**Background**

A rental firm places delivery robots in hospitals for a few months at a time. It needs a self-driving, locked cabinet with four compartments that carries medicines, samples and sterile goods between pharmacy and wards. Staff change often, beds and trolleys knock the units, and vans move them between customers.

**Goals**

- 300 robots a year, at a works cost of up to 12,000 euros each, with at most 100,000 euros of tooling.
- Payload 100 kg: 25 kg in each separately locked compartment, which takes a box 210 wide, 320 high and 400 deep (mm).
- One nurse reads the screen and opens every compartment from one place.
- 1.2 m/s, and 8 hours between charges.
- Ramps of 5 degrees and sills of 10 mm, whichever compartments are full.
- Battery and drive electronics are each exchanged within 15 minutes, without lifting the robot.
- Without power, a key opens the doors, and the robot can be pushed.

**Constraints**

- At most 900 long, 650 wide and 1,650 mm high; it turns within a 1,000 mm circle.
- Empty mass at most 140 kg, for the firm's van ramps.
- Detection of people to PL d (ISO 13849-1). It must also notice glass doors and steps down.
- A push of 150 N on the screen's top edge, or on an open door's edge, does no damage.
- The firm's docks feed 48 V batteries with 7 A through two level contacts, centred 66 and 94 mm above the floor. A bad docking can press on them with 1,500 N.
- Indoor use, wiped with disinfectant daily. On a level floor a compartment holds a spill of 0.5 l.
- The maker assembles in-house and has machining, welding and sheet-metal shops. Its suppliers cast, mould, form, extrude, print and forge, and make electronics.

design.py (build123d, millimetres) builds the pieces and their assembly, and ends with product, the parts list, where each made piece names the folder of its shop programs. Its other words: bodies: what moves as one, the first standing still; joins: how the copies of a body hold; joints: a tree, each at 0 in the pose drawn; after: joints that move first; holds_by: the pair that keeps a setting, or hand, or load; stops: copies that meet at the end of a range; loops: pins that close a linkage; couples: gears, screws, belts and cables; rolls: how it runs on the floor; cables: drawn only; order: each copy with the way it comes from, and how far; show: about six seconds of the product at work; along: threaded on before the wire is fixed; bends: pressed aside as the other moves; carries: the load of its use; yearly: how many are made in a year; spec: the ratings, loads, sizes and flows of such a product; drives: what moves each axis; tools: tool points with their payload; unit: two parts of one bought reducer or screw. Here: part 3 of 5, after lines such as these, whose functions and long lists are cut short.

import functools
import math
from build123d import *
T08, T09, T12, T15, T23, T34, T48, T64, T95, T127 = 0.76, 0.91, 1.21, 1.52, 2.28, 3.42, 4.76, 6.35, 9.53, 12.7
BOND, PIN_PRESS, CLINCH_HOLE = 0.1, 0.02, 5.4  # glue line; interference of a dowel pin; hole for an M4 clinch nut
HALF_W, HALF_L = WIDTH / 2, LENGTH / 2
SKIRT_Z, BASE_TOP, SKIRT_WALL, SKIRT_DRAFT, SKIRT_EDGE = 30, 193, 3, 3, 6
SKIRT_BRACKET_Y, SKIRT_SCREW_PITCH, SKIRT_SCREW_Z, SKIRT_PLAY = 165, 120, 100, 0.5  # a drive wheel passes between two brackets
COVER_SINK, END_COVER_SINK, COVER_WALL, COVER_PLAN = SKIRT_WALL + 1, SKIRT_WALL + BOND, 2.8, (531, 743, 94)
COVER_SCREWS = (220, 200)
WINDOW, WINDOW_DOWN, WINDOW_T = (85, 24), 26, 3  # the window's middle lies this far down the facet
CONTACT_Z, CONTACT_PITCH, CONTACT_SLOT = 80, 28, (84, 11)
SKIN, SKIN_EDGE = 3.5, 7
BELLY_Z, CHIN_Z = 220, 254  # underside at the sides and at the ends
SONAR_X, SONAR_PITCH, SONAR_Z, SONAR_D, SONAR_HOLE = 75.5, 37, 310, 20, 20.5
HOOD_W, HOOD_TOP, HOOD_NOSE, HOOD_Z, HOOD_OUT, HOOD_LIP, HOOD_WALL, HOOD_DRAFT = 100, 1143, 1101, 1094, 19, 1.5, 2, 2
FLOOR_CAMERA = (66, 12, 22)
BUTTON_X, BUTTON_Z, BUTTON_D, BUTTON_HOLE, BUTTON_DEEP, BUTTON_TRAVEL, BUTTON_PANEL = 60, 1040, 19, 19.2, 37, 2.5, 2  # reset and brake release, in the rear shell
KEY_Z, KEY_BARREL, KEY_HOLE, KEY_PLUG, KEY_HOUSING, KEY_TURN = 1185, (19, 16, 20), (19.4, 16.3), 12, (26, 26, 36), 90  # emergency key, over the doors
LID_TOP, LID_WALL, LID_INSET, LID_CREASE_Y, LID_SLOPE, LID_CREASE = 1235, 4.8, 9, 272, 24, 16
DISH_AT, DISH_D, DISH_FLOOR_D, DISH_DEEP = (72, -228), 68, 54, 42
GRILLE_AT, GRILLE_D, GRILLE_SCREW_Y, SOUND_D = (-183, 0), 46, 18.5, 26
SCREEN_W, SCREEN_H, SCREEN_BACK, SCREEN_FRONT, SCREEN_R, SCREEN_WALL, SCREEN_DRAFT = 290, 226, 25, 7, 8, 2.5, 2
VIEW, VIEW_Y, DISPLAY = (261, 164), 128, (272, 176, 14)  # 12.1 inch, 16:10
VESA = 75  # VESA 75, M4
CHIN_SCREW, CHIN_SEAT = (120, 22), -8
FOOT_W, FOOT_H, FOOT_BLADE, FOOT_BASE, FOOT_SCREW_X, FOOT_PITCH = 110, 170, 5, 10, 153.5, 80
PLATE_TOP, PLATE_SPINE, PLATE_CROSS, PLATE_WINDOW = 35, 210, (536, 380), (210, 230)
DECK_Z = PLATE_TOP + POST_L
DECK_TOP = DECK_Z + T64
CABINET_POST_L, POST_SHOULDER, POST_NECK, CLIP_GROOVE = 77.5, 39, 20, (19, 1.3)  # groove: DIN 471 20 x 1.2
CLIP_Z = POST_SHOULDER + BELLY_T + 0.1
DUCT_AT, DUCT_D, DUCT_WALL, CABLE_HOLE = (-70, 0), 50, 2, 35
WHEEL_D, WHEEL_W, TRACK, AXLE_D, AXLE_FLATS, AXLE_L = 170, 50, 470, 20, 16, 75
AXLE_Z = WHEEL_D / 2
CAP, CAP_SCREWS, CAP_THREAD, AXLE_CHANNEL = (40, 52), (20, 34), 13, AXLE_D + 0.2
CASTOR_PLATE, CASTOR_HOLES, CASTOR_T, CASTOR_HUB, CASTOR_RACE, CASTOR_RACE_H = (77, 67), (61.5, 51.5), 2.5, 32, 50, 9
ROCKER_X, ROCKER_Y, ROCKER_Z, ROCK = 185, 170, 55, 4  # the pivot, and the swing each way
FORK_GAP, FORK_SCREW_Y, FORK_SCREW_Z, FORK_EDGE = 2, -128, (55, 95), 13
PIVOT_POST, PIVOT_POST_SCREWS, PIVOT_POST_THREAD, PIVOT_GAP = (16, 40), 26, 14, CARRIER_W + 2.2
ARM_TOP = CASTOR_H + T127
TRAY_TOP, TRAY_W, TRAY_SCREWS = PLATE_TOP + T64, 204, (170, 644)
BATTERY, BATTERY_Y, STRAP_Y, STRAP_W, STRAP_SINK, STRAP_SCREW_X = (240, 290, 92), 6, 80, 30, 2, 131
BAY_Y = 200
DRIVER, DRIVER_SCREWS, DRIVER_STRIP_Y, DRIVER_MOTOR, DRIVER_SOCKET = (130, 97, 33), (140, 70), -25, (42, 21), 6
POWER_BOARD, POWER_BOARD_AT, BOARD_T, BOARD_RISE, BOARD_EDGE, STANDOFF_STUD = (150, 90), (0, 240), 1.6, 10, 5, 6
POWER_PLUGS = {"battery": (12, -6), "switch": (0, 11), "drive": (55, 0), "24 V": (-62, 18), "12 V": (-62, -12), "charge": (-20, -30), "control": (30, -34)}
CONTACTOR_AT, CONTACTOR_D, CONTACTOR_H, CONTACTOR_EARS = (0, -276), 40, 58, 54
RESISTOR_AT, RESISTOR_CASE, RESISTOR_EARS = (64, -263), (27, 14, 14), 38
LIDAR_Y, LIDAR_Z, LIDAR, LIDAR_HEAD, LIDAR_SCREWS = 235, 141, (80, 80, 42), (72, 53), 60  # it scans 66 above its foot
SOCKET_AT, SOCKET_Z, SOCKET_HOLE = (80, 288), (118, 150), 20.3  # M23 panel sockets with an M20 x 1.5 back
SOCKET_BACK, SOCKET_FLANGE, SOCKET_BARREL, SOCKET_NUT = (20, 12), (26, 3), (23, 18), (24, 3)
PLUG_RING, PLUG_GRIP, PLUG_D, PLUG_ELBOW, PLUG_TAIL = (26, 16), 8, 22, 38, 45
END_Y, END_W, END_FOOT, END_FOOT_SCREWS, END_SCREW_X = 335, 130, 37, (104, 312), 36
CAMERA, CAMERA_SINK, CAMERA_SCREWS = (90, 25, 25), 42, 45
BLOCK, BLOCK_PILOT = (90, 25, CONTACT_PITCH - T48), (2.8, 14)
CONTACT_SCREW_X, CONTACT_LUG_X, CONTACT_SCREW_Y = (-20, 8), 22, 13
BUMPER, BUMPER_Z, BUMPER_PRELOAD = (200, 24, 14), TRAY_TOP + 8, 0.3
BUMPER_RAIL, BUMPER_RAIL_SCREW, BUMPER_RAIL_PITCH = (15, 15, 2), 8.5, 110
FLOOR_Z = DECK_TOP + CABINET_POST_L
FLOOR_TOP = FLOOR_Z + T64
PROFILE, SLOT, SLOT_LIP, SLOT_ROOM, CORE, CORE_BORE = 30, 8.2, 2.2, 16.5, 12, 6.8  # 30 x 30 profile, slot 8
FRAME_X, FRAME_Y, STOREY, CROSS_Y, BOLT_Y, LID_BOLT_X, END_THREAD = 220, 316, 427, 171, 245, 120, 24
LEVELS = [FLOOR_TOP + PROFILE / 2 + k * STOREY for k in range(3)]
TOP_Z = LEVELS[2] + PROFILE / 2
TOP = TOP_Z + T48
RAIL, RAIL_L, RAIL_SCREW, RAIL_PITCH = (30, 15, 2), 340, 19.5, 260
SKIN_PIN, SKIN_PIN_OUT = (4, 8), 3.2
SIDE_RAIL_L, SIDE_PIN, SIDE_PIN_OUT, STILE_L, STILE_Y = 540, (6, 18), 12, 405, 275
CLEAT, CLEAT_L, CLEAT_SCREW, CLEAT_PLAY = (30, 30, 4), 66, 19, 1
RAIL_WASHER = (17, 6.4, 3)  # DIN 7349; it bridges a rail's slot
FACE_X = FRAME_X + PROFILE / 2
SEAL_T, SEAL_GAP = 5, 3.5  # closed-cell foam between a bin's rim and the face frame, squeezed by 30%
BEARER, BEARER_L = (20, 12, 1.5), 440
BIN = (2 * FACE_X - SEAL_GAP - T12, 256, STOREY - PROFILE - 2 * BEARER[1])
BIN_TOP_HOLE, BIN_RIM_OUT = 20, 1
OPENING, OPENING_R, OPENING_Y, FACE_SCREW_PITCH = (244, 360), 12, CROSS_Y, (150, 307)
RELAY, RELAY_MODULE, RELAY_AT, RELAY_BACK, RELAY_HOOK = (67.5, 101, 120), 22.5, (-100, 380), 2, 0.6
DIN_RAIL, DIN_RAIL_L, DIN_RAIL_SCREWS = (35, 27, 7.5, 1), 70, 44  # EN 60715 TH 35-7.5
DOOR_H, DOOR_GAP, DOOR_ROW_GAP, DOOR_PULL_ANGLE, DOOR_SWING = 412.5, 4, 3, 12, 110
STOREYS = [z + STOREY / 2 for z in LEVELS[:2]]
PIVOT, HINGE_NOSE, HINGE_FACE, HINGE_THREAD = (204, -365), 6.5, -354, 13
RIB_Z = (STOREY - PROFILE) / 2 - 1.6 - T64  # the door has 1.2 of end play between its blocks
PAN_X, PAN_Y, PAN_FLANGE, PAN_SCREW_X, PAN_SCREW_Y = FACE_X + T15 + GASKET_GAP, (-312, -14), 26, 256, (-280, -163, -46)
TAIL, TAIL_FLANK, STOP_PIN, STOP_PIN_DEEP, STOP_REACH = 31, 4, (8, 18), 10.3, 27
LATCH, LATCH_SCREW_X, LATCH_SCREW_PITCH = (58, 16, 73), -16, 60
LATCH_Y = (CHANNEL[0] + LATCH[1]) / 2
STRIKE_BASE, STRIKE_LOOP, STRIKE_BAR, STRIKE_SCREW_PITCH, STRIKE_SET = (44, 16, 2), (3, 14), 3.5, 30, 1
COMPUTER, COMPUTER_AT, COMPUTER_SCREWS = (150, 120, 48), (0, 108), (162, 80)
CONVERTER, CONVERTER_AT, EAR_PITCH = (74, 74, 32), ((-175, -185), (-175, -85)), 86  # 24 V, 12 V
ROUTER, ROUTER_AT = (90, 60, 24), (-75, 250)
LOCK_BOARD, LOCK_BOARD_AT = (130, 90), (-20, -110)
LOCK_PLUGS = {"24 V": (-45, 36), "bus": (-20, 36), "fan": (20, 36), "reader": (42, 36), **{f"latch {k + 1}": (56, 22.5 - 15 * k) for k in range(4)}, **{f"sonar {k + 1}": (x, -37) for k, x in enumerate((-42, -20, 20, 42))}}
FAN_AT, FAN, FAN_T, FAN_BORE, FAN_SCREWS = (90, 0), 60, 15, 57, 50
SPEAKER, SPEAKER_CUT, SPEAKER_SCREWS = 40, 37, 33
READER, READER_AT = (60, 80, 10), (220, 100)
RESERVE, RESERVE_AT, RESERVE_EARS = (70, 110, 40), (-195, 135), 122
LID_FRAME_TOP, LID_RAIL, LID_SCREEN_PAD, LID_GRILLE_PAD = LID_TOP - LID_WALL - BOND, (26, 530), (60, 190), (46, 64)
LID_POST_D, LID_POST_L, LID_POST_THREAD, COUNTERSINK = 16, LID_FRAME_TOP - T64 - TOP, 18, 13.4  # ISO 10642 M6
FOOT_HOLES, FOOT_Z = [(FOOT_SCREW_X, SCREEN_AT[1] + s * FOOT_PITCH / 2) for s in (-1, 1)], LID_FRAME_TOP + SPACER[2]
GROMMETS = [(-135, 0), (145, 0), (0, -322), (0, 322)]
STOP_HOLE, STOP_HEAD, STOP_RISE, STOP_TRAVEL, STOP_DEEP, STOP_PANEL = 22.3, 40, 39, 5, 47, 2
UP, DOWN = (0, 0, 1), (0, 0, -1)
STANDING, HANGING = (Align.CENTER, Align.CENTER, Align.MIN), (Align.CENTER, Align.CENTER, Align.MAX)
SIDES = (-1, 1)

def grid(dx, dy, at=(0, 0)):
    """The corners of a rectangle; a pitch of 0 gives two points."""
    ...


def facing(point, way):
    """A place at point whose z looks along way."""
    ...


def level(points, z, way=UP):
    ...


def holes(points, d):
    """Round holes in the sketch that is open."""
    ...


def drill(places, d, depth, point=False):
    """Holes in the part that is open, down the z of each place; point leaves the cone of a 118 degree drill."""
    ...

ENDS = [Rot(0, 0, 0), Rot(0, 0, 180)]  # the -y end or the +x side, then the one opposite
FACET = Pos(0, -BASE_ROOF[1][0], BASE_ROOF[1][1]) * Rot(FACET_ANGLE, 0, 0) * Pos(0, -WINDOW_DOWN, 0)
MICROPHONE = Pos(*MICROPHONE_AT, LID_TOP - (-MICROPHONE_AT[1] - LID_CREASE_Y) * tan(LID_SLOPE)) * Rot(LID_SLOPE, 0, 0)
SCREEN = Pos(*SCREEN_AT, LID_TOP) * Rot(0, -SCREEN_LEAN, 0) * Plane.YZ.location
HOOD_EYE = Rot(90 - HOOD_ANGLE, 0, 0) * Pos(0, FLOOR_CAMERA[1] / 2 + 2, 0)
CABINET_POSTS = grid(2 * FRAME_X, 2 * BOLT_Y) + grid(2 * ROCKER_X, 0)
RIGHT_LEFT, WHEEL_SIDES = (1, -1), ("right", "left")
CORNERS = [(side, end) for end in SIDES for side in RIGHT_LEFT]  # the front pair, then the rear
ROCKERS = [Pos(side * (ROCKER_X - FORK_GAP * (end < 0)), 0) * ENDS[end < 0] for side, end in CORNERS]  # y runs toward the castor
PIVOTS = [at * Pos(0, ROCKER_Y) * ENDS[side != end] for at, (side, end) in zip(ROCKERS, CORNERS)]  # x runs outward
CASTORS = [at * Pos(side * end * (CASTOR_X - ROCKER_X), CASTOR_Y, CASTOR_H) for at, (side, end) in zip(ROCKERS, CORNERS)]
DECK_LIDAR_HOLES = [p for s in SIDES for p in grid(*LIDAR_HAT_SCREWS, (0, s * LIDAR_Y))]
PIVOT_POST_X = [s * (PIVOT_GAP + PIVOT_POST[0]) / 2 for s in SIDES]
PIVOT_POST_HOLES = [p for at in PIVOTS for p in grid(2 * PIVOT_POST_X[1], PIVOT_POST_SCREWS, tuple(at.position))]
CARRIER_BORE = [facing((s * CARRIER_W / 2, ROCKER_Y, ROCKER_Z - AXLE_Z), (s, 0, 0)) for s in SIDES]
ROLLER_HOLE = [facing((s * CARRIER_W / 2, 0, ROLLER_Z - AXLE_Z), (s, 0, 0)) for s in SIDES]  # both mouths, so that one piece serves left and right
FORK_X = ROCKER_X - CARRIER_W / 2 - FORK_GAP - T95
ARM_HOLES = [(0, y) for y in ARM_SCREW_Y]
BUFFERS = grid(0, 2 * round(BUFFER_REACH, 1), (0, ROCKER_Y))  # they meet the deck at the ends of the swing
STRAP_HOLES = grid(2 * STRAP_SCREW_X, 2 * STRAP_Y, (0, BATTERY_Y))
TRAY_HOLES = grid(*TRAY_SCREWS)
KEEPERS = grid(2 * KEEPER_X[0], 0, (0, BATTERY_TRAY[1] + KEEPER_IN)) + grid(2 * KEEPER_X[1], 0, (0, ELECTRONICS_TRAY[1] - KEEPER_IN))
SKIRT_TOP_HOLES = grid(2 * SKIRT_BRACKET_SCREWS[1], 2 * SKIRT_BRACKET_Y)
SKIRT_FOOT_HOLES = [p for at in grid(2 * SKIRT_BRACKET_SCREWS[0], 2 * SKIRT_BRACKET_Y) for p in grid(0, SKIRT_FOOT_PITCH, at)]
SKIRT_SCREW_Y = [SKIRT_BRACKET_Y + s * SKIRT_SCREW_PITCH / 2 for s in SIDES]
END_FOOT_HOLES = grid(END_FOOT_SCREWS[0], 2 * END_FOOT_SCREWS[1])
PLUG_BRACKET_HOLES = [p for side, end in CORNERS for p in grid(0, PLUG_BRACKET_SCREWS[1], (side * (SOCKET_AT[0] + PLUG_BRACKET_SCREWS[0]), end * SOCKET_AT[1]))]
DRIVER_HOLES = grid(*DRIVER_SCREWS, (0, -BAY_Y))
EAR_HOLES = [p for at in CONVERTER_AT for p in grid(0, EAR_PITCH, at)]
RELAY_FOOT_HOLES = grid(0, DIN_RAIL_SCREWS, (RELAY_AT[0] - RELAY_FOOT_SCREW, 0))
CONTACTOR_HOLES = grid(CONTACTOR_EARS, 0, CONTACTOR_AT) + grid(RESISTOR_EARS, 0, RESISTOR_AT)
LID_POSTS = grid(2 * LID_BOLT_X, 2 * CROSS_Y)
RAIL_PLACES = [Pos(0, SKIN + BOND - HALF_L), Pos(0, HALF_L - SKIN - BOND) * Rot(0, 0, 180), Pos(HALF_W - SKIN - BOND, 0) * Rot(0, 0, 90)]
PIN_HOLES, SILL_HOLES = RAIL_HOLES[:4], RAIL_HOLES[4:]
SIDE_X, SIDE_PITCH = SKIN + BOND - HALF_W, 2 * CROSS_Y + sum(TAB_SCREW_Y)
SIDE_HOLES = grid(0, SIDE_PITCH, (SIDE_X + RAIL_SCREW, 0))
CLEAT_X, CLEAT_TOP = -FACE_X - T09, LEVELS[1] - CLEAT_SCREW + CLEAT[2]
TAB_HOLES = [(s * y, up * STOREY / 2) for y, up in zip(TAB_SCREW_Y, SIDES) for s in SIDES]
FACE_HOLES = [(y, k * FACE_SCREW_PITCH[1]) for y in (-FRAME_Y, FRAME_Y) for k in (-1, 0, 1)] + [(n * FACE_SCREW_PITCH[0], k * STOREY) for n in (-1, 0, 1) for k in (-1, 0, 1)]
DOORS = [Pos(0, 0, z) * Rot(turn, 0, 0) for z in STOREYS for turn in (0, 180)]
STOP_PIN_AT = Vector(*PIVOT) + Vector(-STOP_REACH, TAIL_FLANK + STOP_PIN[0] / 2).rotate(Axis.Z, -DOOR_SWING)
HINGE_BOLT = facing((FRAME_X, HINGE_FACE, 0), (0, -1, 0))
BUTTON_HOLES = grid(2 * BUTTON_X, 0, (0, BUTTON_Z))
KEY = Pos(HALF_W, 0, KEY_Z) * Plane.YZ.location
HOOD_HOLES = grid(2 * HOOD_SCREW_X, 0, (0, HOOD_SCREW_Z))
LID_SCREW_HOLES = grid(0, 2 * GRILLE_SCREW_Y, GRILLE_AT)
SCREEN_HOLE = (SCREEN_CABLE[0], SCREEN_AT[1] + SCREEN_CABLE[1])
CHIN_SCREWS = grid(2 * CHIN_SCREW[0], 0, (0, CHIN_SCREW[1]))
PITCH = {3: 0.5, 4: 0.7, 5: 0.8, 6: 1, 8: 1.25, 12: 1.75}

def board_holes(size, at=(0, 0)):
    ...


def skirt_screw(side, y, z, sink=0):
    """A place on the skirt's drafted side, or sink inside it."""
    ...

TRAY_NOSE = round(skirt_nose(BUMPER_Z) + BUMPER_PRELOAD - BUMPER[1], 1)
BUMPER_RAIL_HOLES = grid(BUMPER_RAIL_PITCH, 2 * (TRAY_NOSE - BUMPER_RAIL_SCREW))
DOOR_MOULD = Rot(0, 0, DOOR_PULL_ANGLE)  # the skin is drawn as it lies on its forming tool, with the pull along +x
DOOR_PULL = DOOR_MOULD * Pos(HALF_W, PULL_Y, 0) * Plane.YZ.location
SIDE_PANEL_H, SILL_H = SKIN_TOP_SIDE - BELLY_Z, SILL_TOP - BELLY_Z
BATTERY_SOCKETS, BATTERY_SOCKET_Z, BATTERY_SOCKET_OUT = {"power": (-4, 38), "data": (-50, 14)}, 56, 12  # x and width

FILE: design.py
def make_fan():
    with BuildPart() as fan:
        with BuildSketch():
            RectangleRounded(FAN, FAN, 4)
            holes([(0, 0)], FAN_BORE)
            holes(grid(FAN_SCREWS, FAN_SCREWS), 4.3)
            Circle(14.5)
        extrude(amount=FAN_T)
        Box(FAN, 3, 2.4, align=STANDING)  # struts
        with Locations((0, 0, 9)):
            with PolarLocations(20.5, 7):
                Box(13.5, 14, 1, rotation=(35, 0, 0))
    return fan.part


def make_loudspeaker():
    with BuildPart() as speaker:
        with BuildSketch():
            RectangleRounded(SPEAKER, SPEAKER, 3)
            holes(grid(SPEAKER_SCREWS, SPEAKER_SCREWS), 3.2)
        extrude(amount=2)
        Cone(15, SPEAKER_CUT / 2 - 0.5, 8, align=HANGING)
        Cylinder(15, 18, align=HANGING)
        with Locations((0, 0, 2)):
            Cone(5, 17, 7, align=HANGING, mode=Mode.SUBTRACT)
    return speaker.part


DISPLAY_FACE, DISPLAY_BACK = SCREEN_FRONT - SCREEN_WALL - BOND, SCREEN_WALL - SCREEN_BACK + FOOT_BLADE


def make_display():
    """z = 0 is its back, with the four VESA threads."""
    with BuildPart() as display:
        with Locations((0, 0, DISPLAY_FACE - DISPLAY_BACK)):
            Box(*DISPLAY, align=HANGING)
        Box(120, 100, 14, align=STANDING)
        drill(level(grid(VESA, VESA), 0, DOWN), 4, 8)
    return display.part


def make_stop_body():
    with BuildPart() as body:
        Cylinder(14.75, 11, align=STANDING)
        fillet(body.edges().group_by(Axis.Z)[-1], 1.2)
        Cylinder(11, 13, align=HANGING)
        drill([Pos(0, 0, 11)], 18.3, STOP_TRAVEL + 0.8)  # the head's stem slides here
    return body.part


def make_stop_head():
    with BuildPart() as head:
        with Locations((0, 0, STOP_RISE)):
            Cylinder(STOP_HEAD / 2, 19, align=HANGING)
            fillet(head.edges().group_by(Axis.Z)[-1], 9.5)
            fillet(head.edges().group_by(Axis.Z)[0], 1.5)
            Cylinder(9.02, STOP_RISE - 10.2, align=HANGING)
    return head.part


def make_stop_nut():
    with BuildPart() as nut:
        with BuildSketch(Plane.XY.offset(-STOP_PANEL)):
            Circle(14.5)
            with PolarLocations(14.5, 12):
                Circle(1.45, mode=Mode.SUBTRACT)
            Circle(11, mode=Mode.SUBTRACT)
        extrude(amount=-6)
    return nut.part


def make_stop_contacts():
    with BuildPart() as contacts:
        with Locations((0, 0, -13)):
            Box(29.5, 29.5, 6, align=HANGING)
            fillet(contacts.edges().filter_by(Axis.Z), 2)
            with GridLocations(10, 0, 2, 1):
                Box(9.7, 38, STOP_DEEP - 13, align=HANGING)
        with Locations(*level(grid(10, 38), 8 - STOP_DEEP)):  # the wires go in at the blocks' ends
            Box(4.5, 12, 4.5, mode=Mode.SUBTRACT)
        drill(level(grid(10, 28), -STOP_DEEP, DOWN), 6.5, 1)
    return contacts.part


def make_ring_terminal():
    with BuildPart() as terminal:
        with BuildSketch():
            Circle(4.25)
            Rectangle(7.6, 3.4, align=(Align.MIN, Align.CENTER))
            holes([(0, 0)], 4.3)
        extrude(amount=0.8)
        with BuildSketch(Plane.YZ.offset(7)):
            with Locations((0, 2)):
                Circle(2)
                Circle(1.2, mode=Mode.SUBTRACT)
        extrude(amount=4.8)
    return terminal.part


def grommet(hole, bore, panel):
    """The push-in kind, with a tapered lower lip."""
    r, inner, outer = hole / 2, bore / 2, hole / 2 + min(3, (hole - bore) / 2)
    with BuildPart() as ring:
        with BuildSketch(Plane.XZ):
            Polygon((inner, -2), (r + 0.5, -2), (r + 1.5, 0), (r, 0), (r, panel), (outer, panel), (outer, panel + 2), (inner, panel + 2), align=None)
        revolve(axis=Axis.Z)
    return ring.part


def make_bin_plug():
    """A blind grommet; its closed face lies on the sheet's side z = T08."""
    with BuildPart() as plug:
        add(grommet(BIN_TOP_HOLE, BIN_TOP_HOLE - 5, T08))
        with Locations((0, 0, T08 + 2)):
            Cylinder(BIN_TOP_HOLE / 2, 1, align=HANGING)
    return plug.part


def make_circlip():
    inner = CLIP_GROOVE[0] / 2
    with BuildPart() as clip:
        with BuildSketch():
            with Locations((0, 0.5)):
                Circle(inner + 2.1)
            with Locations((0, -inner)):
                RectangleRounded(11.6, 8, 1.5)
            holes([(0, 0)], 2 * inner)
            holes(grid(7.6, 0, (0, -11)), 2)
            Rectangle(3.6, 2 * inner, align=(Align.CENTER, Align.MAX), mode=Mode.SUBTRACT)
        extrude(amount=1.2)
    return clip.part


def make_slot_nut():
    """z = 0 bears on the lips; the groove runs along x."""
    flank = [(3.9, 1.2), (3.9, 0), (6.5, 0), (6.5, -3.3), (5.3, -4.5)]
    with BuildPart() as nut:
        with BuildSketch(Plane.YZ):
            Polygon(*flank, *[(-y, z) for y, z in flank[::-1]], align=None)
        extrude(amount=8, both=True)
        Hole(3)
    return nut.part


def hexagon_standoff(size, length):
    flats, undercut = {3: 5.5, 4: 7}[size], 1.5 * PITCH[size]
    with BuildPart() as standoff:
        Cylinder(0.59 * flats, length, align=STANDING)
        chamfer(standoff.edges().filter_by(GeomType.CIRCLE), 0.08 * flats)
        with BuildSketch():
            RegularPolygon(flats / 2, 6, major_radius=False, rotation=30)
        extrude(amount=length, mode=Mode.INTERSECT)
        drill([Pos(0, 0, length)], size, 2 * size)
        Cylinder(size / 2 - 0.65 * PITCH[size], undercut, align=HANGING)
        with Locations((0, 0, -undercut)):
            Cylinder(size / 2, STANDOFF_STUD - undercut, align=HANGING)
        chamfer(standoff.edges().group_by(Axis.Z)[0], 0.6 * PITCH[size])
    return standoff.part


@functools.cache
def standard(name):
    """A screw, nut or pin by its designation; threads are plain, at the major diameter."""
    kind, size = name.split()
    d, length = ([float(v) for v in size.lstrip("M").split("x")] + [0])[:2]
    with BuildPart() as part:
        if kind == "ISO7040":
            flats, hexagon, high = {6: (10, 5.2, 7), 8: (13, 6.8, 9.2)}[d]
            with BuildSketch():
                RegularPolygon(flats / 2, 6, major_radius=False)
            extrude(amount=hexagon)
            Cylinder(0.45 * flats, high, align=STANDING)
            Hole(d / 2)
        elif kind == "CLINCH":
            Cylinder(3.95, 2, align=STANDING)
            Cylinder(CLINCH_HOLE / 2, 0.9, align=HANGING)
            Hole(d / 2)
        elif kind == "ISO10642":
            Cone(d / 2, COUNTERSINK / 2, (COUNTERSINK - d) / 2, align=HANGING)
            Cylinder(d / 2, length, align=HANGING)
            chamfer(part.edges().group_by(Axis.Z)[0], 0.1 * d)
            with BuildSketch():
                RegularPolygon(2, 6, major_radius=False)
            extrude(amount=-2.6, mode=Mode.SUBTRACT)
        elif kind == "ISO2338":
            Cylinder(d / 2, length, align=STANDING)
            chamfer(part.edges().filter_by(GeomType.CIRCLE), 0.5)
        else:
            across, high, key = HEADS[kind][d]
            Cylinder(across / 2, high, align=STANDING)
            (chamfer if kind == "ISO4762" else fillet)(part.edges().group_by(Axis.Z)[-1], 0.1 * d if kind == "ISO4762" else 0.8 * high)
            with BuildSketch(Plane.XY.offset(high)):
                RegularPolygon(key / 2, 6 if kind != "TAPPING" else 4, major_radius=False)
            extrude(amount=-0.55 * high, mode=Mode.SUBTRACT)
            tip = 0.8 * d if kind == "TAPPING" else 0.1 * d
            Cylinder(d / 2, length - tip, align=HANGING)
            with Locations((0, 0, -length)):
                Cone(0.1 * d if kind == "TAPPING" else 0.4 * d, d / 2, tip, align=STANDING)
    return part.part


HEADS = {"ISO4762": {3: (5.5, 3, 2.5), 4: (7, 4, 3), 6: (10, 6, 5), 8: (13, 8, 6)},
         "ISO7380": {3: (5.7, 1.65, 2), 4: (7.6, 2.2, 2.5), 6: (10.5, 3.3, 4), 8: (14, 4.4, 5)},
         "TAPPING": {2.9: (5.5, 2.4, 2), 3.5: (6.6, 2.9, 2.4)}}


# Where each copy lies

def each(outer, *inner):
    return [a * b for a in outer for b in inner]


def lying(points, z):
    return [Pos(x, y, z) for x, y in points]


HUBS = each(ENDS, Pos(TRACK / 2, 0, AXLE_Z))
ROCKER_BLOCKS, CARRIERS = each(ROCKERS[:2], Pos(0, 0, AXLE_Z)), each(ROCKERS[2:], Pos(0, 0, AXLE_Z))
ARM_TOPS = each(ROCKERS, Pos(0, 0, ARM_TOP))
ARMS = [at * (Pos(0, 0, -T127) if side == end else Rot(0, 180, 0)) for at, (side, end) in zip(ARM_TOPS, CORNERS)]
TRAILING = [Pos(at.position) * Rot(0, 0, -90) for at in CASTORS]
LIDARS = each(ENDS, Pos(0, -LIDAR_Y, LIDAR_Z))
CAMERAS = each(ENDS, FACET * Pos(0, 0, -CAMERA_SINK))
CONTACTS = each([Pos(0, -END_Y, CONTACT_Z) * Rot(0, turn, 0) for turn in (0, 180)], Pos(0, 0, BLOCK[2] / 2))
SOCKETS = {name: Plane((side * SOCKET_AT[0], end * SOCKET_AT[1], SOCKET_Z[row]), (0, -end, 0), (side, 0, 0)).location for name, side, end, row in (
    ("rear trunk", 1, 1, 1), ("supply", -1, 1, 1), ("front trunk", 1, -1, 1), ("control", -1, -1, 1), ("right motor", 1, -1, 0), ("left motor", -1, -1, 0))}
POWER_SOCKETS, SIGNAL_SOCKETS = list(SOCKETS.values())[:3], list(SOCKETS.values())[3:]
RELAY_RAIL = Plane((RELAY_AT[0], 0, RELAY_AT[1]), (0, -1, 0), (-1, 0, 0)).location
LONG_RAILS = [Pos(0, 0, z) * end * Pos(FRAME_X, 0) * Rot(0, 0, 90) * Rot(0, 180 * (k == 2), 0) for k, z in enumerate(LEVELS) for end in ENDS]
UPRIGHTS = [Plane((x, y, LEVELS[1]), UP, (0, y, 0)).location for x, y in grid(2 * FRAME_X, 2 * FRAME_Y)]
HINGES = [Pos(0, 0, z) * Rot(turn, 0, 0) for turn in (0, 180) for z in LEVELS]

BINS = [Pos(0, s * CROSS_Y, z) for z in STOREYS for s in SIDES]
TABS = each(BINS, *[Plane((-FACE_X, y, z), (0, 1, 0), (-1, 0, 0)).location for y, z in TAB_HOLES])
CLEAT_TABS = [at for at in TABS if abs(at.position.Z - LEVELS[1]) < 1 and abs(at.position.Y) > CROSS_Y]
STILE_Z = [(low + RAIL[1] + high) / 2 for low, high in ((FLOOR_TOP, CLEAT_TOP), (CLEAT_TOP, TOP_Z))]
STILES = [Plane((SIDE_X, y, z), (0, 0, s), (0, s, 0)).location for z in STILE_Z for y, s in ((-STILE_Y, 1), (-RAIL[1] / 2, 1), (STILE_Y, -1))]
FACE = Pos(FACE_X, 0, LEVELS[1]) * Plane.YZ.location
DOOR_SKINS = [Pos(0, 0, LEVELS[1] + s * (DOOR_H + DOOR_ROW_GAP) / 2) * Rot(turn, 0, 0) * DOOR_MOULD.inverse() for s in SIDES for turn in (0, 180)]
LATCHES = each(DOORS, Pos(FACE_X, -LATCH_Y, 0))
STRIKES = each(DOORS, Pos(PAN_X, -LATCH_Y, 0) * Rot(0, -90, 0))
BUTTONS = [facing((x, HALF_L, z), (0, 1, 0)) for x, z in BUTTON_HOLES]
HOODS = each(ENDS, Pos(0, -HALF_L, HOOD_Z) * Rot(90, 0, 0))
WALLS = each(ENDS, Pos(0, SKIN - HALF_L, 0) * Rot(90, 0, 0))  # the end shells' inner faces: y up, z outward
STOP = Pos(*DISH_AT, LID_TOP - DISH_DEEP)
FLIP = Rot(180, 0, 0)

PLACES = {
    "Bottom plate": [Pos(0, 0, PLATE_TOP - T48)],
    **{f"{name} pivot post": each(PIVOTS, Pos(x, 0, PLATE_TOP)) for name, x in zip(("Inner", "Outer"), PIVOT_POST_X)},
    "Pivot screw": each(PIVOTS, facing((-PIVOT_GAP / 2, 0, ROCKER_Z), (1, 0, 0))),
    "Wheel carrier": CARRIERS, "Rocker block": ROCKER_BLOCKS, "Pivot bush": each(ROCKER_BLOCKS + CARRIERS, *CARRIER_BORE),
    "Rocker arm": ARMS, "Rocker buffer": each(ARM_TOPS[2:], *lying(BUFFERS, 0)),
    "Rocker fork": [Plane.YZ.offset(x).location for x in (FORK_X, -FORK_X - T95)], "Track roller": [at * hole for at, hole in zip(CARRIERS, ROLLER_HOLE)],
    "Axle cap": each(CARRIERS, Pos(0, 0, -AXLE_FLATS / 2 - T95)),
    "Hub axle": HUBS, "Hub brake": HUBS, "Hub magnets": HUBS, "Hub planets": HUBS, "Hub rotor": HUBS, "Drive tyre": HUBS,
    "Hub bearing": each(HUBS, Pos(-20, 0, 0), Pos(22.5, 0, 0)),
    "Base deck": [Pos(0, 0, DECK_Z)],
    "Castor plate": CASTORS, "Castor fork": TRAILING, "Castor wheel": TRAILING,
    "Lidar bracket": each(LIDARS, Pos(0, 0, -T23)), "Lidar": LIDARS,
    "End bracket": ENDS, "Depth camera": CAMERAS,
    "Charging block": [Pos(0, -END_Y, CONTACT_Z)], "Charging contact": CONTACTS,
    "Ring terminal": each(CONTACTS, Pos(CONTACT_LUG_X, -CONTACT_SCREW_Y, T48)),
    "Main switch": [Pos(0, END_Y - T48, CONTACT_Z) * Rot(-90, 0, 0)],
    "Bumper rail": each(ENDS, Pos(0, -TRAY_NOSE, TRAY_TOP)), "Bumper edge": each(ENDS, Pos(0, -TRAY_NOSE, BUMPER_Z)),
    "Battery tray": [Pos(0, 0, PLATE_TOP)], "Electronics tray": [Pos(0, 0, PLATE_TOP)], "Tray keeper": lying(KEEPERS, PLATE_TOP),
    "Battery": [Pos(0, BATTERY_Y, TRAY_TOP)], "Battery strap": lying(grid(0, 2 * STRAP_Y, (0, BATTERY_Y)), TRAY_TOP),
    "Servo driver": [Pos(0, -BAY_Y, TRAY_TOP)],
    "Plug bracket": [Pos(side * SOCKET_AT[0], end * SOCKET_AT[1], TRAY_TOP) * ENDS[side < 0] for side, end in CORNERS], "Socket nut": each(SOCKETS.values(), Pos(0, 0, -T34)),
    "Power socket": POWER_SOCKETS, "Power plug": POWER_SOCKETS, "Signal socket": SIGNAL_SOCKETS, "Signal plug": SIGNAL_SOCKETS,
    "Contactor": [Pos(*CONTACTOR_AT, TRAY_TOP)], "Precharge resistor": [Pos(*RESISTOR_AT, TRAY_TOP)],
    "Board standoff": lying(board_holes(POWER_BOARD, POWER_BOARD_AT), TRAY_TOP) + lying(board_holes(LOCK_BOARD, LOCK_BOARD_AT), TOP),
    "Power board": [Pos(*POWER_BOARD_AT, TRAY_TOP + BOARD_RISE)],
    "Skirt bracket": each(ENDS, *lying(grid(0, 2 * SKIRT_BRACKET_Y), PLATE_TOP)),
    "Skirt screw": each(ENDS, *[skirt_screw(s, -y, SKIRT_SCREW_Z, SKIRT_WALL + SKIRT_PLAY) for s in SIDES for y in SKIRT_SCREW_Y]),
    "Front skirt": ENDS[:1], "Rear skirt": ENDS[1:], "Base cover": [Pos()], "End cover": ENDS,
    "Camera window": each(ENDS, FACET * Pos(0, 0, -END_COVER_SINK - WINDOW_T)),
    "Cabinet post": lying(CABINET_POSTS, DECK_TOP), "Cable duct": [Pos(*DUCT_AT, DECK_TOP)], "Duct grommet": [Pos(*DUCT_AT, z) for z in (DECK_Z, FLOOR_Z)],
    "Belly plate": [Pos(0, 0, DECK_TOP + POST_SHOULDER)], "Circlip": lying(CABINET_POSTS, DECK_TOP + CLIP_Z),
    "Floor deck": [Pos(0, 0, FLOOR_Z)], "Top deck": [Pos(0, 0, TOP_Z)],
    "Relay bracket": [Pos(RELAY_AT[0], 0, FLOOR_TOP)], "DIN rail": [RELAY_RAIL], "Safety relay": [RELAY_RAIL],
    "Upright": UPRIGHTS, "Long rail": LONG_RAILS, "Cross rail": [Pos(0, s * CROSS_Y, z) for z in LEVELS for s in SIDES],
    "Slot nut": [FACE * Pos(y, z, -SLOT_LIP) * Rot(0, 0, 90 * (abs(y) == FRAME_Y)) for y, z in FACE_HOLES] + each(TABS, Pos(0, 0, -SLOT_LIP)),
    "Hinge block": HINGES, "Hinge screw": each(DOORS, *[facing((*PIVOT, s * (STOREY - PROFILE) / 2), (0, 0, -s)) for s in SIDES]),
    "Bin half": BINS, "Lower bin top": each(BINS[:2], FLIP), "Bin top": each(BINS[2:], FLIP), "Bin back": each(BINS, Plane.YZ.offset(-FACE_X - T09).location),
    "Bin rim": each(BINS, Plane.YZ.offset(BIN[0] - FACE_X).location), "Bin gasket": each(BINS, Plane.YZ.offset(FACE_X - SEAL_GAP).location), "Bin bearer": each(BINS, Pos(0, 0, -(BIN[2] + BEARER[1]) / 2)),
    "Bin plug": level(LID_POSTS, STOREYS[1] + BIN[2] / 2, DOWN), "Rail washer": level(LID_POSTS, LEVELS[2] - PROFILE / 2, DOWN),
    "Face frame": [FACE], "Lock channel": [FACE * Pos(0, s * STOREY / 2) for s in SIDES],
    "Door gasket": each(DOORS, Pos(FACE_X + T15, -OPENING_Y, 0) * Plane.YZ.location),
    "Latch case": LATCHES, "Latch bolt": LATCHES,
    "Door pan": DOORS, "Door rib": each(DOORS, Pos(0, 0, RIB_Z), Pos(0, 0, -RIB_Z - T64)),
    "Door bush": each(DOORS, facing((*PIVOT, RIB_Z + T64), UP), facing((*PIVOT, -RIB_Z - T64), DOWN)),
    "Door strike": STRIKES, "Strike backing": each(STRIKES, Pos(0, 0, -T09 - T48)),
    "Door skin": DOOR_SKINS, "Door pull": each(DOOR_SKINS, DOOR_PULL),
    "Front shell": [Pos()], "Rear shell": [Pos()], "Door header": [Pos()],
    "Button body": BUTTONS, "Button cap": BUTTONS, "Button nut": each(BUTTONS, Pos(0, 0, BUTTON_PANEL - SKIN)), "Key body": [KEY], "Key plug": [KEY], "Key housing": [KEY],
    "Side panel": [ENDS[1] * Pos(HALF_W, 0, BELLY_Z + SIDE_PANEL_H / 2) * Plane.YZ.location],
    "Door sill": [Pos(HALF_W, 0, BELLY_Z + SILL_H / 2) * Plane.YZ.location],
    "Skin rail": [Pos(0, 0, z) * at for at in RAIL_PLACES[:2] for z in (FLOOR_TOP, LEVELS[1], TOP)] + [Pos(0, 0, z) * RAIL_PLACES[2] for z in (FLOOR_TOP, TOP)],
    "Side rail": [Pos(SIDE_X, 0, z) * Rot(0, 0, -90) for z in (FLOOR_TOP, CLEAT_TOP + CLEAT_PLAY, TOP)], "Side stile": STILES,
    "Panel cleat": [Pos(CLEAT_X, y, CLEAT_TOP - CLEAT[2]) * Rot(0, 0, 90) for _, y in SIDE_HOLES],
    "Camera hood": HOODS, "Floor camera": each(HOODS, HOOD_EYE),
    "Sonar": each(WALLS, *[Pos(s * SONAR_X, SONAR_Z, -BOND) for s in SIDES]),
    "Computer": [Pos(*COMPUTER_AT, TOP)], "Router": [Pos(*ROUTER_AT, TOP)], "Lock board": [Pos(*LOCK_BOARD_AT, TOP + BOARD_RISE)],
    "Converter 24 V": lying(CONVERTER_AT[:1], TOP), "Converter 12 V": lying(CONVERTER_AT[1:], TOP),
    "Fan": [Pos(*FAN_AT, TOP)], "Loudspeaker": [Pos(*GRILLE_AT, TOP)], "Grommet": lying(GROMMETS, TOP_Z),
    "Reserve battery": [Pos(*RESERVE_AT, TOP)], "Speaker grille": [Pos(*GRILLE_AT, LID_TOP)],
    "Lid post": lying(LID_POSTS, TOP), "Lid frame": [Pos(0, 0, LID_FRAME_TOP - T64)], "Lid grommet": [Pos(*SCREEN_HOLE, LID_FRAME_TOP - T64)],
    "Screen spacer": lying(FOOT_HOLES, LID_FRAME_TOP), "Lid": [Pos()], "Red band": [Pos()],
    "Card reader": [Pos(*READER_AT, LID_TOP - LID_WALL - BOND - READER[2])], "Microphone": [MICROPHONE],
    "Stop body": [STOP], "Stop head": [STOP], "Stop nut": [STOP * Pos(0, 0, STOP_PANEL - LID_WALL)], "Stop contacts": [STOP],
    "Screen back": [SCREEN], "Screen bezel": [SCREEN], "Screen foot": [SCREEN], "Screen grommet": [Pos(*SCREEN_HOLE, LID_TOP)], "Display": [SCREEN * Pos(0, VIEW_Y, DISPLAY_BACK)],
}

# Machine screws in tapped holes go in with medium thread locker; loose nuts have a nylon insert.
HARDWARE = {
    "Post screw": ("ISO7380 M8x20", level(CABINET_POSTS, DECK_Z, DOWN) + level(CABINET_POSTS[4:], FLOOR_TOP)),
    "Pivot post screw": ("ISO7380 M6x16", level(PIVOT_POST_HOLES, PLATE_TOP - T48, DOWN) + level(PIVOT_POST_HOLES, DECK_TOP)),
    "Arm screw": ("ISO7380 M8x25", each(ARM_TOPS, *level(ARM_HOLES, 0))),
    "Fork screw": ("ISO7380 M8x25", [facing((s * FORK_X, FORK_SCREW_Y, z), (-s, 0, 0)) for s in RIGHT_LEFT for z in FORK_SCREW_Z]),
    "Cap screw": ("ISO4762 M6x20", each(CARRIERS, *level(grid(*CAP_SCREWS), -AXLE_FLATS / 2 - T95, DOWN))),
    "Castor bolt": ("ISO7380 M8x16", each(CASTORS, *level(grid(*CASTOR_HOLES), -CASTOR_T, DOWN))),
    "Lidar screw": ("ISO7380 M4x8", each(LIDARS, *level(grid(LIDAR_SCREWS, LIDAR_SCREWS), -T23, DOWN))),
    "Lidar bracket screw": ("ISO7380 M4x8", level(DECK_LIDAR_HOLES, DECK_Z - T23, DOWN)),
    "Strap screw": ("ISO7380 M4x6", level(STRAP_HOLES, TRAY_TOP + T15)),
    "Tray screw": ("ISO4762 M6x12", level(TRAY_HOLES, TRAY_TOP)),
    "End bracket screw": ("ISO7380 M4x10", each(ENDS, *level(END_FOOT_HOLES[::2], TRAY_TOP + T48))),
    "Bumper rail screw": ("ISO7380 M4x8", each(ENDS, *level(BUMPER_RAIL_HOLES[::2], TRAY_TOP + BUMPER_RAIL[2]))),
    "Channel foot screw": ("ISO7380 M4x10", level(SKIRT_FOOT_HOLES, PLATE_TOP - T48, DOWN)),
    "Channel top screw": ("ISO7380 M4x10", level(SKIRT_TOP_HOLES, DECK_Z - T48, DOWN)),
    "Driver screw": ("ISO4762 M4x8", level(DRIVER_HOLES + CONTACTOR_HOLES, TRAY_TOP + 3)),
    "Plug bracket screw": ("ISO7380 M4x8", level(PLUG_BRACKET_HOLES, TRAY_TOP + T34)),
    "Relay bracket screw": ("ISO7380 M4x10", level(RELAY_FOOT_HOLES, FLOOR_TOP + T48)),
    "DIN rail screw": ("ISO7380 M4x6", each([RELAY_RAIL], *level(grid(DIN_RAIL_SCREWS, 0), DIN_RAIL[3]))),
    "Converter screw": ("ISO4762 M4x8", level(EAR_HOLES, TOP + 3)),
    "Board screw": ("ISO7380 M3x6", each(PLACES["Board standoff"], Pos(0, 0, BOARD_RISE + BOARD_T))),
    "Camera screw": ("ISO4762 M3x10", each(CAMERAS, *level(grid(CAMERA_SCREWS, 0), -T48, DOWN))),
    "Block screw": ("TAPPING 3.5x16", [facing((s * END_SCREW_X, T48 - END_Y, CONTACT_Z), (0, 1, 0)) for s in SIDES]),
    "Contact screw": ("TAPPING 3.5x16", each(CONTACTS, *level([(x, -CONTACT_SCREW_Y) for x in CONTACT_SCREW_X], T48))),
    "Terminal screw": ("ISO7380 M4x5", each(PLACES["Ring terminal"], Pos(0, 0, 0.8))),
    "Switch screw": ("ISO7380 M4x10", [facing((s * END_SCREW_X, END_Y, CONTACT_Z), (0, 1, 0)) for s in SIDES]),
    "Cover screw": ("ISO7380 M4x8", level(grid(*COVER_SCREWS), DECK_TOP + COVER_WALL)),
    "Cross rail bolt": ("ISO4762 M8x40", [facing((x * (FRAME_X + CORE / 2), y * CROSS_Y, z), (x, 0, 0)) for x in SIDES for y in SIDES for z in LEVELS]),
    "Long rail bolt": ("ISO4762 M8x40", [facing((-FRAME_X, y * (FRAME_Y + CORE / 2), z), (0, y, 0)) for y in SIDES for z in LEVELS]),
    "Hinge bolt": ("ISO4762 M8x70", each(HINGES, HINGE_BOLT)),
    "Stop pin": ("ISO2338 8x18", each(DOORS, *[Pos(0, 0, s * ((STOREY - PROFILE) / 2 + STOP_PIN_DEEP)) * facing(STOP_PIN_AT, (0, 0, -s)) for s in SIDES])),
    "Cabinet bolt": ("ISO4762 M8x40", level(CABINET_POSTS[:4], LEVELS[0] + CORE / 2)),
    "Top deck bolt": ("ISO4762 M8x40", level(CABINET_POSTS[:4], LEVELS[2] - CORE / 2, DOWN)),
    "Top deck nut": ("ISO7040 M8", level(CABINET_POSTS[:4], TOP)),
    "Bin screw": ("ISO7380 M6x8", [at * Pos(0, 0, T09) for at in TABS if at not in CLEAT_TABS]),
    "Cleat screw": ("ISO7380 M6x12", each(CLEAT_TABS, Pos(0, 0, T09 + CLEAT[2]))),
    "Lid bolt": ("ISO7380 M6x50", level(LID_POSTS, LEVELS[2] - PROFILE / 2 - RAIL_WASHER[2], DOWN)),
    "Face screw": ("ISO7380 M6x10", [FACE * Pos(y, z, T15) for y, z in FACE_HOLES]),
    "Latch screw": ("ISO7380 M4x20", each(LATCHES, *[facing((LATCH_SCREW_X, -LATCH[1] / 2, s * LATCH_SCREW_PITCH / 2), (0, -1, 0)) for s in SIDES])),
    "Latch nut": ("CLINCH M4", each(LATCHES, *[facing((LATCH_SCREW_X, LATCH[1] / 2 + T15, s * LATCH_SCREW_PITCH / 2), (0, 1, 0)) for s in SIDES])),
    "Rib screw": ("ISO7380 M4x6", each(DOORS, *[p for s in SIDES for p in level([(PAN_SCREW_X, y) for y in PAN_SCREW_Y], s * (RIB_Z - T09), (0, 0, -s))])),
    "Strike screw": ("ISO7380 M4x8", each(STRIKES, *level(grid(STRIKE_SCREW_PITCH, 0), STRIKE_BASE[2]))),
    "Skin pin": ("ISO2338 4x8", level(PIN_HOLES, FLOOR_TOP + SKIN_PIN_OUT - SKIN_PIN[1])),
    "Skin screw": ("ISO7380 M4x8", level(PIN_HOLES, TOP + RAIL[2])),
    "Side pin": ("ISO2338 6x18", [at for z in (FLOOR_TOP, CLEAT_TOP) for at in level(SIDE_HOLES, z + SIDE_PIN_OUT - SIDE_PIN[1])]),
    "Side screw": ("ISO7380 M6x8", level(SIDE_HOLES, TOP + RAIL[2])),
    "Sill screw": ("ISO7380 M4x8", level(SILL_HOLES, FLOOR_TOP + RAIL[2]) + level(SILL_HOLES, TOP + RAIL[2])),
    "Hood screw": ("TAPPING 2.9x13", each(WALLS, *level(HOOD_HOLES, 0, DOWN))),
    "Computer screw": ("ISO4762 M4x8", level(grid(*COMPUTER_SCREWS, COMPUTER_AT) + grid(ROUTER[0] + 12, 0, ROUTER_AT) + grid(0, RESERVE_EARS, RESERVE_AT), TOP + 3)),
    "Fan screw": ("ISO7380 M4x20", level(grid(FAN_SCREWS, FAN_SCREWS, FAN_AT), TOP + FAN_T)),
    "Speaker screw": ("ISO7380 M3x6", level(grid(SPEAKER_SCREWS, SPEAKER_SCREWS, GRILLE_AT), TOP + 2)),
    "Lid post screw": ("ISO10642 M6x20", level(LID_POSTS, LID_FRAME_TOP)),
    "Lid screw": ("ISO7380 M4x12", level(LID_SCREW_HOLES, LID_TOP + T09)),
    "Foot screw": ("ISO4762 M6x25", level(FOOT_HOLES, FOOT_Z + FOOT_BASE)),
    "Display screw": ("ISO7380 M4x12", each([SCREEN], *level(grid(VESA, VESA, (0, VIEW_Y)), -SCREEN_BACK, DOWN))),
    "Bezel screw": ("TAPPING 2.9x13", each([SCREEN], *level(CHIN_SCREWS, CHIN_SEAT - SCREEN_WALL, DOWN))),
}
PLACES.update({name: places for name, (_, places) in HARDWARE.items()})


def placed(name, shape=None):
    shape = shape or standard(HARDWARE[name][0])
    return [at * shape for at in PLACES[name]]


def copies(name, *numbers):
    return [f"{name}-{k}" for k in numbers or range(1, len(PLACES[name]) + 1)]


def share(name, k, parts):
    """The copies of name that belong to unit k (from 0) of so many like units."""
    count = len(PLACES[name]) // parts
    return copies(name, *range(k * count + 1, (k + 1) * count + 1))


# Wiring
# Rails
#   48 V, 20 Ah battery with its own 40 A fuse, 30 A peak: keyed plug on the power board, out to the main switch and back, then a fuse for each branch.
#   48 V drive branch, 20 A fuse: contactor, with a 100 ohm resistor across it that keeps the driver's capacitors charged; dual servo driver (2 x 15 A peak);
#     then one cable to each hub motor (6 A rated, 12 A peak) with its phases, Hall sensors, encoder and brake. In the motor's plug each phase takes two poles.
#   24 V, 5 A, from the first converter: the reserve battery's charger; the lock board, which feeds four latches (0.35 A each), sonars, reader and fan;
#     and the safety relay, whose leads feed both lidars (0.25 A each), the contactor's coil and the driver's logic.
#   24 V for the two brakes (0.5 A each) and for the driver's two STO inputs: only through the safety relay's outputs.
#   12 V, 10 A, from the second converter: computer, which feeds cameras, router, display, microphone and loudspeaker over their leads.
#   Charging, 7 A: the two contacts reach the battery's side of the main switch, through the power board's fuse and ideal diode. So they are dead off the dock,
#     and switched off on the dock the battery charges while every branch is dead. The dock switches the current; a divider on the board tells the driver that it is there.
# Stop circuit: the safety relay takes the stop button on two channels, both lidars' field outputs, and both bumper edges on inputs that watch their 8k2 end resistors.
#   It opens STO, the contactor and the brakes' supply at once, so the brakes close whatever driver and computer do, and it reads the contactor's mirror contact.
#   After the button or a bumper it restarts only on the reset button; after a lidar's field, 2 s after the selected field is clear.
# Fields: the computer asks the relay for a field set, and the relay selects it on the lidars' inputs. Its motion monitor reads both wheels' safety encoders,
#   each on a lead of its own from its motor's plug, and trips if either wheel runs faster than that set allows or the other way. Only the leading lidar counts, so the robot can back away.
#   The worst stop is down a 5 degree ramp at 225 kg with brakes 10% worn: (254 N of brakes + 33 of drag - 192 of weight) / 225 = 0.42 m/s2. 0.17 s pass before they bite,
#   in which it gains 0.05 m/s. Each field is 0.1 m longer than that stop, from the skirt's nose, and 0.1 m wider than the body on each side:
#     up to 1.24 m/s, 2.3 m; 0.8 m/s, 1.1 m; 0.5 m/s, 0.55 m; 0.3 m/s, for doors and lifts, 0.3 m; turning on the spot, both lidars, 0.15 m round the swept circle.
#   Up to 0.05 m/s the fields are muted, for the last 0.3 m to the dock or a lift's wall: the bumpers guard that, and it stops in 7 mm of their 10.
# Without power: while the release button is held, the reserve battery opens both brakes through the driver's diode-coupled release terminals; it lasts 2 hours.
#   The key draws four Bowden cables, which lift the latches' pawls.
# Data: CAN from the computer to the driver and on to the battery's management board, RS-485 to the lock board, Ethernet to lidars, safety relay and router, USB to cameras and display.
# Trays: every lead of a tray ends in a keyed socket at its nose. With the skirt off, these plugs and the depth camera's are pulled first, and the tray slides out with nothing
#   tied to it. The chassis' leads lie beside and above the trays' way, and no lead goes to a skirt.
#   Of its 19 poles, a motor's plug uses 17: phases 6, Hall sensors 3, encoder 4, their supply 2, brake 2.
#   The control plug uses 17: logic supply 2, STO 3, brakes' supply 2, brake release 2, CAN 2, coil and mirror contact 4, front edge 2.

def lead(d, finish, *points, first="frame"):
    """A cable along a polyline, whose corners are rounded to three diameters or more; its first point lies on the body first."""
    points = [Vector(p) for p in points]
    ways = [(b - a).normalized() for a, b in zip(points, points[1:])]
    legs = [(b - a).length / (1 if k in (0, len(ways) - 1) else 2) for k, (a, b) in enumerate(zip(points, points[1:]))]
    through = [(points[0], ways[0])]
    for k, corner in enumerate(points[1:-1]):
        reach = min(4.5 * d, 0.96 * legs[k], 0.96 * legs[k + 1])
        through += [(corner - ways[k] * reach, ways[k]), (corner + ways[k + 1] * reach, ways[k + 1])]
    through.append((points[-1], ways[-1]))
    return {"d": d, "finish": finish, "through": [[first if k == 0 else "frame", [round(v, 2) for v in p], [round(v, 3) for v in way]] for k, (p, way) in enumerate(through)]}


def pair(d, *points):
    """A red and a black wire, side by side."""
    return [lead(d, finish, *[Vector(p) + Vector(1, 1, 1) * (0.4 * d * s) for p in points]) for s, finish in zip(SIDES, (RED, BLACK))]


def plug(plugs, at, z, name, *over, shift=0):
    """The way down to a board's upright plug, from the height over."""
    x, y = at[0] + plugs[name][0] + shift, at[1] + plugs[name][1]
    return [*[(x, y, h) for h in over], (x, y, z + BOARD_RISE + BOARD_T)]


power_plug = functools.partial(plug, POWER_PLUGS, POWER_BOARD_AT, TRAY_TOP)
lock_plug = functools.partial(plug, LOCK_PLUGS, LOCK_BOARD_AT, TOP)


def lane(centre, k, count=10):
    """One of so many places round a grommet's bore, or of three more in its middle."""
    radius, turn = (9.5, k / count) if k < count else (2.8, k / 3)
    return centre[0] + radius * math.cos(2 * math.pi * turn), centre[1] + radius * math.sin(2 * math.pi * turn)


def duct(k, high, low=148):
    """Lane k up the duct, from under the deck."""
    return [(*lane(DUCT_AT, k), z) for z in (low, high)]


def top_way(k, high):
    """Lane k up through the top deck, to high above it."""
    return [(*lane(GROMMETS[0], k), z) for z in (TOP - 150, TOP + high)]


def riser(k, high, low=148):
    """Lane k up the duct, between the bins and into the top bay."""
    return [*duct(k, STOREYS[0] + 30, low), *top_way(k, high)]


def relay(row, y, over):
    """The way down to a terminal on top of the safety relay, in one of four rows from its back."""
    return [(RELAY_AT[0] - 25 * (row + 1), y, RELAY_AT[1] + RELAY[1] / 2 + z) for z in (over, 0)]


def to_relay(k, row, y, low=148):
    """Lane k up the duct, and over to the safety relay."""
    way_down = relay(row, y, 35 + 15 * row)
    return [*duct(k, way_down[0][2], low), *way_down]


def from_socket(name, n, z, first=34):
    """From contact n of eight in a socket's back, the lowest first, inward and down to the height z; the first wire falls that far from the middle."""
    x, y, high = spot(SOCKETS[name], 0, 0, -SOCKET_BACK[1])
    turn = math.pi / 4 * math.ceil(n / 2) * (-1) ** n
    y, high, inner = y + math.copysign(6.5, y) * math.sin(turn), high - 6.5 * math.cos(turn), math.copysign(first - 3.5 * n, x)
    return [(x, y, high), (inner, y, high), (inner, y, z)]


def from_plug(name, run, across=0, up=0):
    """Out of a tray plug's tail, and so far straight on."""
    return [Vector(spot(SOCKETS[name], PLUG_TAIL + d, 0, PLUG_ELBOW)) + Vector(across, 0, up) for d in (0, run)]


def driver(x, z):
    """The way down to the driver's terminal strip, from the height z."""
    return [(x, DRIVER_STRIP_Y - BAY_Y, h) for h in (z, TRAY_TOP + DRIVER[2] + DRIVER_SOCKET)]


def converter(k, x, y, over):
    """The way down to a terminal of converter k, from so far over the top deck."""
    return [(CONVERTER_AT[k][0] + x, CONVERTER_AT[k][1] + y, TOP + z) for z in (over, CONVERTER[2])]


def button(k, x, z):
    """From the height z in the top bay down to button k."""
    at = BUTTON_HOLES[k][0]
    return [(x, 313, z), (x, 313, BUTTON_Z), (at, 313, BUTTON_Z), (at, HALF_L - BUTTON_DEEP, BUTTON_Z)]


def from_latch(k, n, z):
    """From the back of latch k, z above its middle, up lane n of eight through the top deck."""
    (x, y), at = lane(GROMMETS[1], n, 8), Vector(spot(LATCHES[k], -LATCH[0], 0, 0)) + Vector(0, 0, z)
    return [at, (x, at.Y, at.Z), (x, y, at.Z + 70)], (x, y)


def port(x, z, side=-1, out=28):
    """The way into a socket in the computer's front (-1) or back (1)."""
    y = COMPUTER_AT[1] + side * (COMPUTER[1] / 2 + 2)
    return [(x, y + side * out, TOP + z), (x, y, TOP + z)]


def spot(place, *offset):
    return tuple((place * Pos(*offset)).position)


RED, BLACK, GREY, BLUE, YELLOW = "red plastic", "black plastic", "grey plastic", "blue plastic", "yellow plastic"

POLE_Y, POLE_Z, SWITCH_Y = BATTERY_Y + BATTERY[1] / 2 + BATTERY_SOCKET_OUT, TRAY_TOP + BATTERY_SOCKET_Z, END_Y - T48 - 36
MOTOR_X, MOTOR_Y, MOTOR_Z, AXLE_END = DRIVER_MOTOR[0], -BAY_Y - DRIVER[1] / 2 - DRIVER_SOCKET, TRAY_TOP + DRIVER_MOTOR[1], TRACK / 2 - AXLE_L
STUD_Y, STUD_Z = CONTACTOR_AT[1], TRAY_TOP + CONTACTOR_H
LOOP_Y, LOOP_Z = POWER_BOARD_AT[1] + POWER_PLUGS["switch"][1], TRAY_TOP + BOARD_RISE + BOARD_T + 7
LUGS = [spot(at, 11.8, 0, 2) for at in PLACES["Ring terminal"]]
CAMERA_PLUGS = [spot(at, CAMERA[0] / 2, 0, 12) for at in CAMERAS]
HOOD_PLUGS = [spot(at, 10, -FLOOR_CAMERA[1] / 2, -17) for at in PLACES["Floor camera"]]
SONAR_PLUGS = [spot(at, 0, 0, -14) for at in PLACES["Sonar"]]
LIDAR_PLUG, EDGE_Y, EDGE_Z = LIDAR_Y - LIDAR[1] / 2, TRAY_NOSE + 5, BUMPER_Z + BUMPER[2] / 2
RESERVE_X, RESERVE_Y, KEY_BACK = RESERVE_AT[0], RESERVE_AT[1] - RESERVE[1] / 2, HALF_W - SKIN - KEY_HOUSING[2]
BATTERY_DATA_X = BATTERY_SOCKETS["data"][0]

CABLES = [
    # On the battery tray
    *[lead(5, finish, (x, POLE_Y, POLE_Z), *power_plug("battery", POLE_Z, shift=shift)) for finish, x, shift in ((RED, 6, 4), (BLACK, -14, -4))],
    *[lead(5, RED, (s * 5, LOOP_Y, LOOP_Z), (s * 5, LOOP_Y + 14, LOOP_Z), (s * 10, SWITCH_Y - 10, CONTACT_Z - 12), (s * 10, SWITCH_Y, CONTACT_Z - 12)) for s in SIDES],
    *[lead(d, finish, *from_socket("rear trunk", n, z, 50), *power_plug(name, z, shift=shift))
      for d, finish, n, z, name, shift in ((5, RED, 0, 100, "drive", 4), (5, BLACK, 1, 108, "drive", -4), (3, GREY, 3, 108, "control", 0), (4, RED, 5, 116, "charge", 3), (4, BLACK, 7, 116, "charge", -3))],
    lead(3, GREY, *from_socket("rear trunk", 6, 124, 36), (BATTERY_DATA_X, POLE_Y + 45, 124), (BATTERY_DATA_X, POLE_Y + 20, POLE_Z), (BATTERY_DATA_X, POLE_Y, POLE_Z)),
    *[lead(4, BLACK, *from_socket("supply", n, z, 54), *power_plug(name, z)) for n, z, name in ((0, 100, "24 V"), (1, 110, "12 V"))],
    *pair(1.8, *from_socket("supply", 4, 112, 54), (-70, 318, 72), (-70, EDGE_Y, 72), (-70, EDGE_Y, EDGE_Z)),
    # On the electronics tray
    lead(5, RED, *from_socket("front trunk", 5, STUD_Z, 27.5)[:2], (10, STUD_Y, STUD_Z)),
    lead(5, RED, (-10, STUD_Y, STUD_Z), (-10, STUD_Y, 122), *driver(-6, 122)),
    lead(5, BLACK, *from_socket("front trunk", 4, 108), *driver(20, 108)),
    *[lead(1.8, RED, (RESISTOR_AT[0] + s * 10, RESISTOR_AT[1], TRAY_TOP + RESISTOR_CASE[2]), (RESISTOR_AT[0] + s * 10, RESISTOR_AT[1], STUD_Z - 3 + s), (-s * 10 + 3, STUD_Y + 3, STUD_Z - 3 + s)) for s in SIDES],
    *[lead(8, BLACK, spot(SOCKETS[f"{side} motor"], 0, 0, -SOCKET_BACK[1]), *[(s * MOTOR_X, -SOCKET_AT[1], z) for z in (SOCKET_Z[0], MOTOR_Z)], (s * MOTOR_X, MOTOR_Y, MOTOR_Z)) for s, side in zip(RIGHT_LEFT, WHEEL_SIDES)],
    *[lead(4, finish, *from_socket("front trunk", n, z)[:2], (30, -314, z), (s * 71, -314, z), (s * 71, y, z), (x, y, z)) for finish, n, s, (x, y, z) in zip((RED, BLACK), (0, 2), RIGHT_LEFT, LUGS)],
    *[lead(3, GREY, *from_socket("front trunk", n, 112), *driver(x, 112)) for n, x in ((1, 44), (3, 32))],  # the battery's CAN, dock sense
    *[lead(d, finish, *from_socket("control", n, 108 + 2 * n), *driver(7 * n - 54, 108 + 2 * n))
      for n, (d, finish) in enumerate(((3, BLACK), (3, YELLOW), (3, YELLOW), (3, RED), (4, GREY)))],  # logic supply, STO, brakes' supply, brake release, CAN
    lead(4, YELLOW, *from_socket("control", 7, STUD_Z, 24.5)),  # coil and mirror contact
    *pair(1.8, *from_socket("control", 6, 112)[:2], (-16, -304, 104), (-70, -312, 72), (-70, -EDGE_Y, 72), (-70, -EDGE_Y, EDGE_Z)),
    # On the chassis: the trunk holds the drive and charging pairs, dock sense and the battery's CAN
    lead(11, BLACK, *from_plug("rear trunk", 50), (132, 100, 152), (132, -100, 152), *from_plug("front trunk", 50)[::-1]),
    *[lead(8, BLACK, (s * AXLE_END, 0, AXLE_Z), (s * 133, 0, AXLE_Z), (s * 133, -70, 70), (s * 137, -135, 104), *from_plug(f"{side} motor", 40)[::-1], first=f"{side} rocker") for s, side in zip(RIGHT_LEFT, WHEEL_SIDES)],
    *[lead(4, BLACK, *from_plug("supply", 110, 3, 5 * k - 2.5), *riser(10 + k, 62 - 6 * k, 146 + 5 * k), *converter(k, 8, 20, 62 - 6 * k)) for k in range(2)],
    # Stop circuit
    lead(4, YELLOW, *relay(3, -20, 120)[::-1], *top_way(6, 50), *converter(0, -8, 20, 50)),
    lead(5, YELLOW, *from_plug("control", 130, -3, -3), *to_relay(6, 1, -10, 146)),  # logic supply, STO, brakes' supply, coil, mirror contact, front edge
    *[lead(3, YELLOW, *from_plug(f"{side} motor", 25, up=6.5), (s * 100, -170, 140), *to_relay(5 - s / 4, 0, 5 * s, 140)) for s, side in zip(RIGHT_LEFT, WHEEL_SIDES)],  # encoders
    lead(3, YELLOW, *from_plug("supply", 170, -3), *to_relay(4, 1, 10)),  # rear edge
    *[lead(5, YELLOW, (-24, s * LIDAR_PLUG, 160), (-24, s * 165, 160), (-72, s * 70, 152), *to_relay(k, 0, s * 22, 150)) for s, k in zip(SIDES, (7, 3))],  # a lidar's 24 V, field outputs and field selection
    lead(4, YELLOW, *relay(2, -20, 120)[::-1], *top_way(7, 58), (-60, -40, TOP + 58), (DISH_AT[0] - 5, -170, TOP + 58), (DISH_AT[0] - 5, -186, TOP + 14),
         (DISH_AT[0] - 5, -203, LID_TOP - DISH_DEEP + 8 - STOP_DEEP + 1), spot(STOP, -5, 15, 8 - STOP_DEEP)),
    *pair(1.5, *relay(2, 20, 120)[::-1], *top_way(3, 56), (-100, 70, TOP + 56), (-100, 200, TOP + 56), *button(1, 7, TOP + 56)),  # reset
    # Brake release
    lead(3, RED, (RESERVE_X + 20, RESERVE_Y, TOP + 30), (RESERVE_X + 20, RESERVE_Y - 25, TOP + 30), (-145, RESERVE_Y - 25, TOP + 40), (-142, 210, TOP + 44), *button(0, -7, TOP + 44)),
    lead(3, RED, *from_plug("control", 100, 3, 3), *riser(12, 50, 152), (-104, 80, TOP + 50), (-104, 205, TOP + 50), *button(0, 0, TOP + 50)),
    # Supplies and data of the top bay
    lead(4, BLACK, *converter(0, -8, -10, 56)[::-1], (RESERVE_X, -20, TOP + 56), (RESERVE_X, 30, TOP + 30), (RESERVE_X, RESERVE_Y, TOP + 30)),
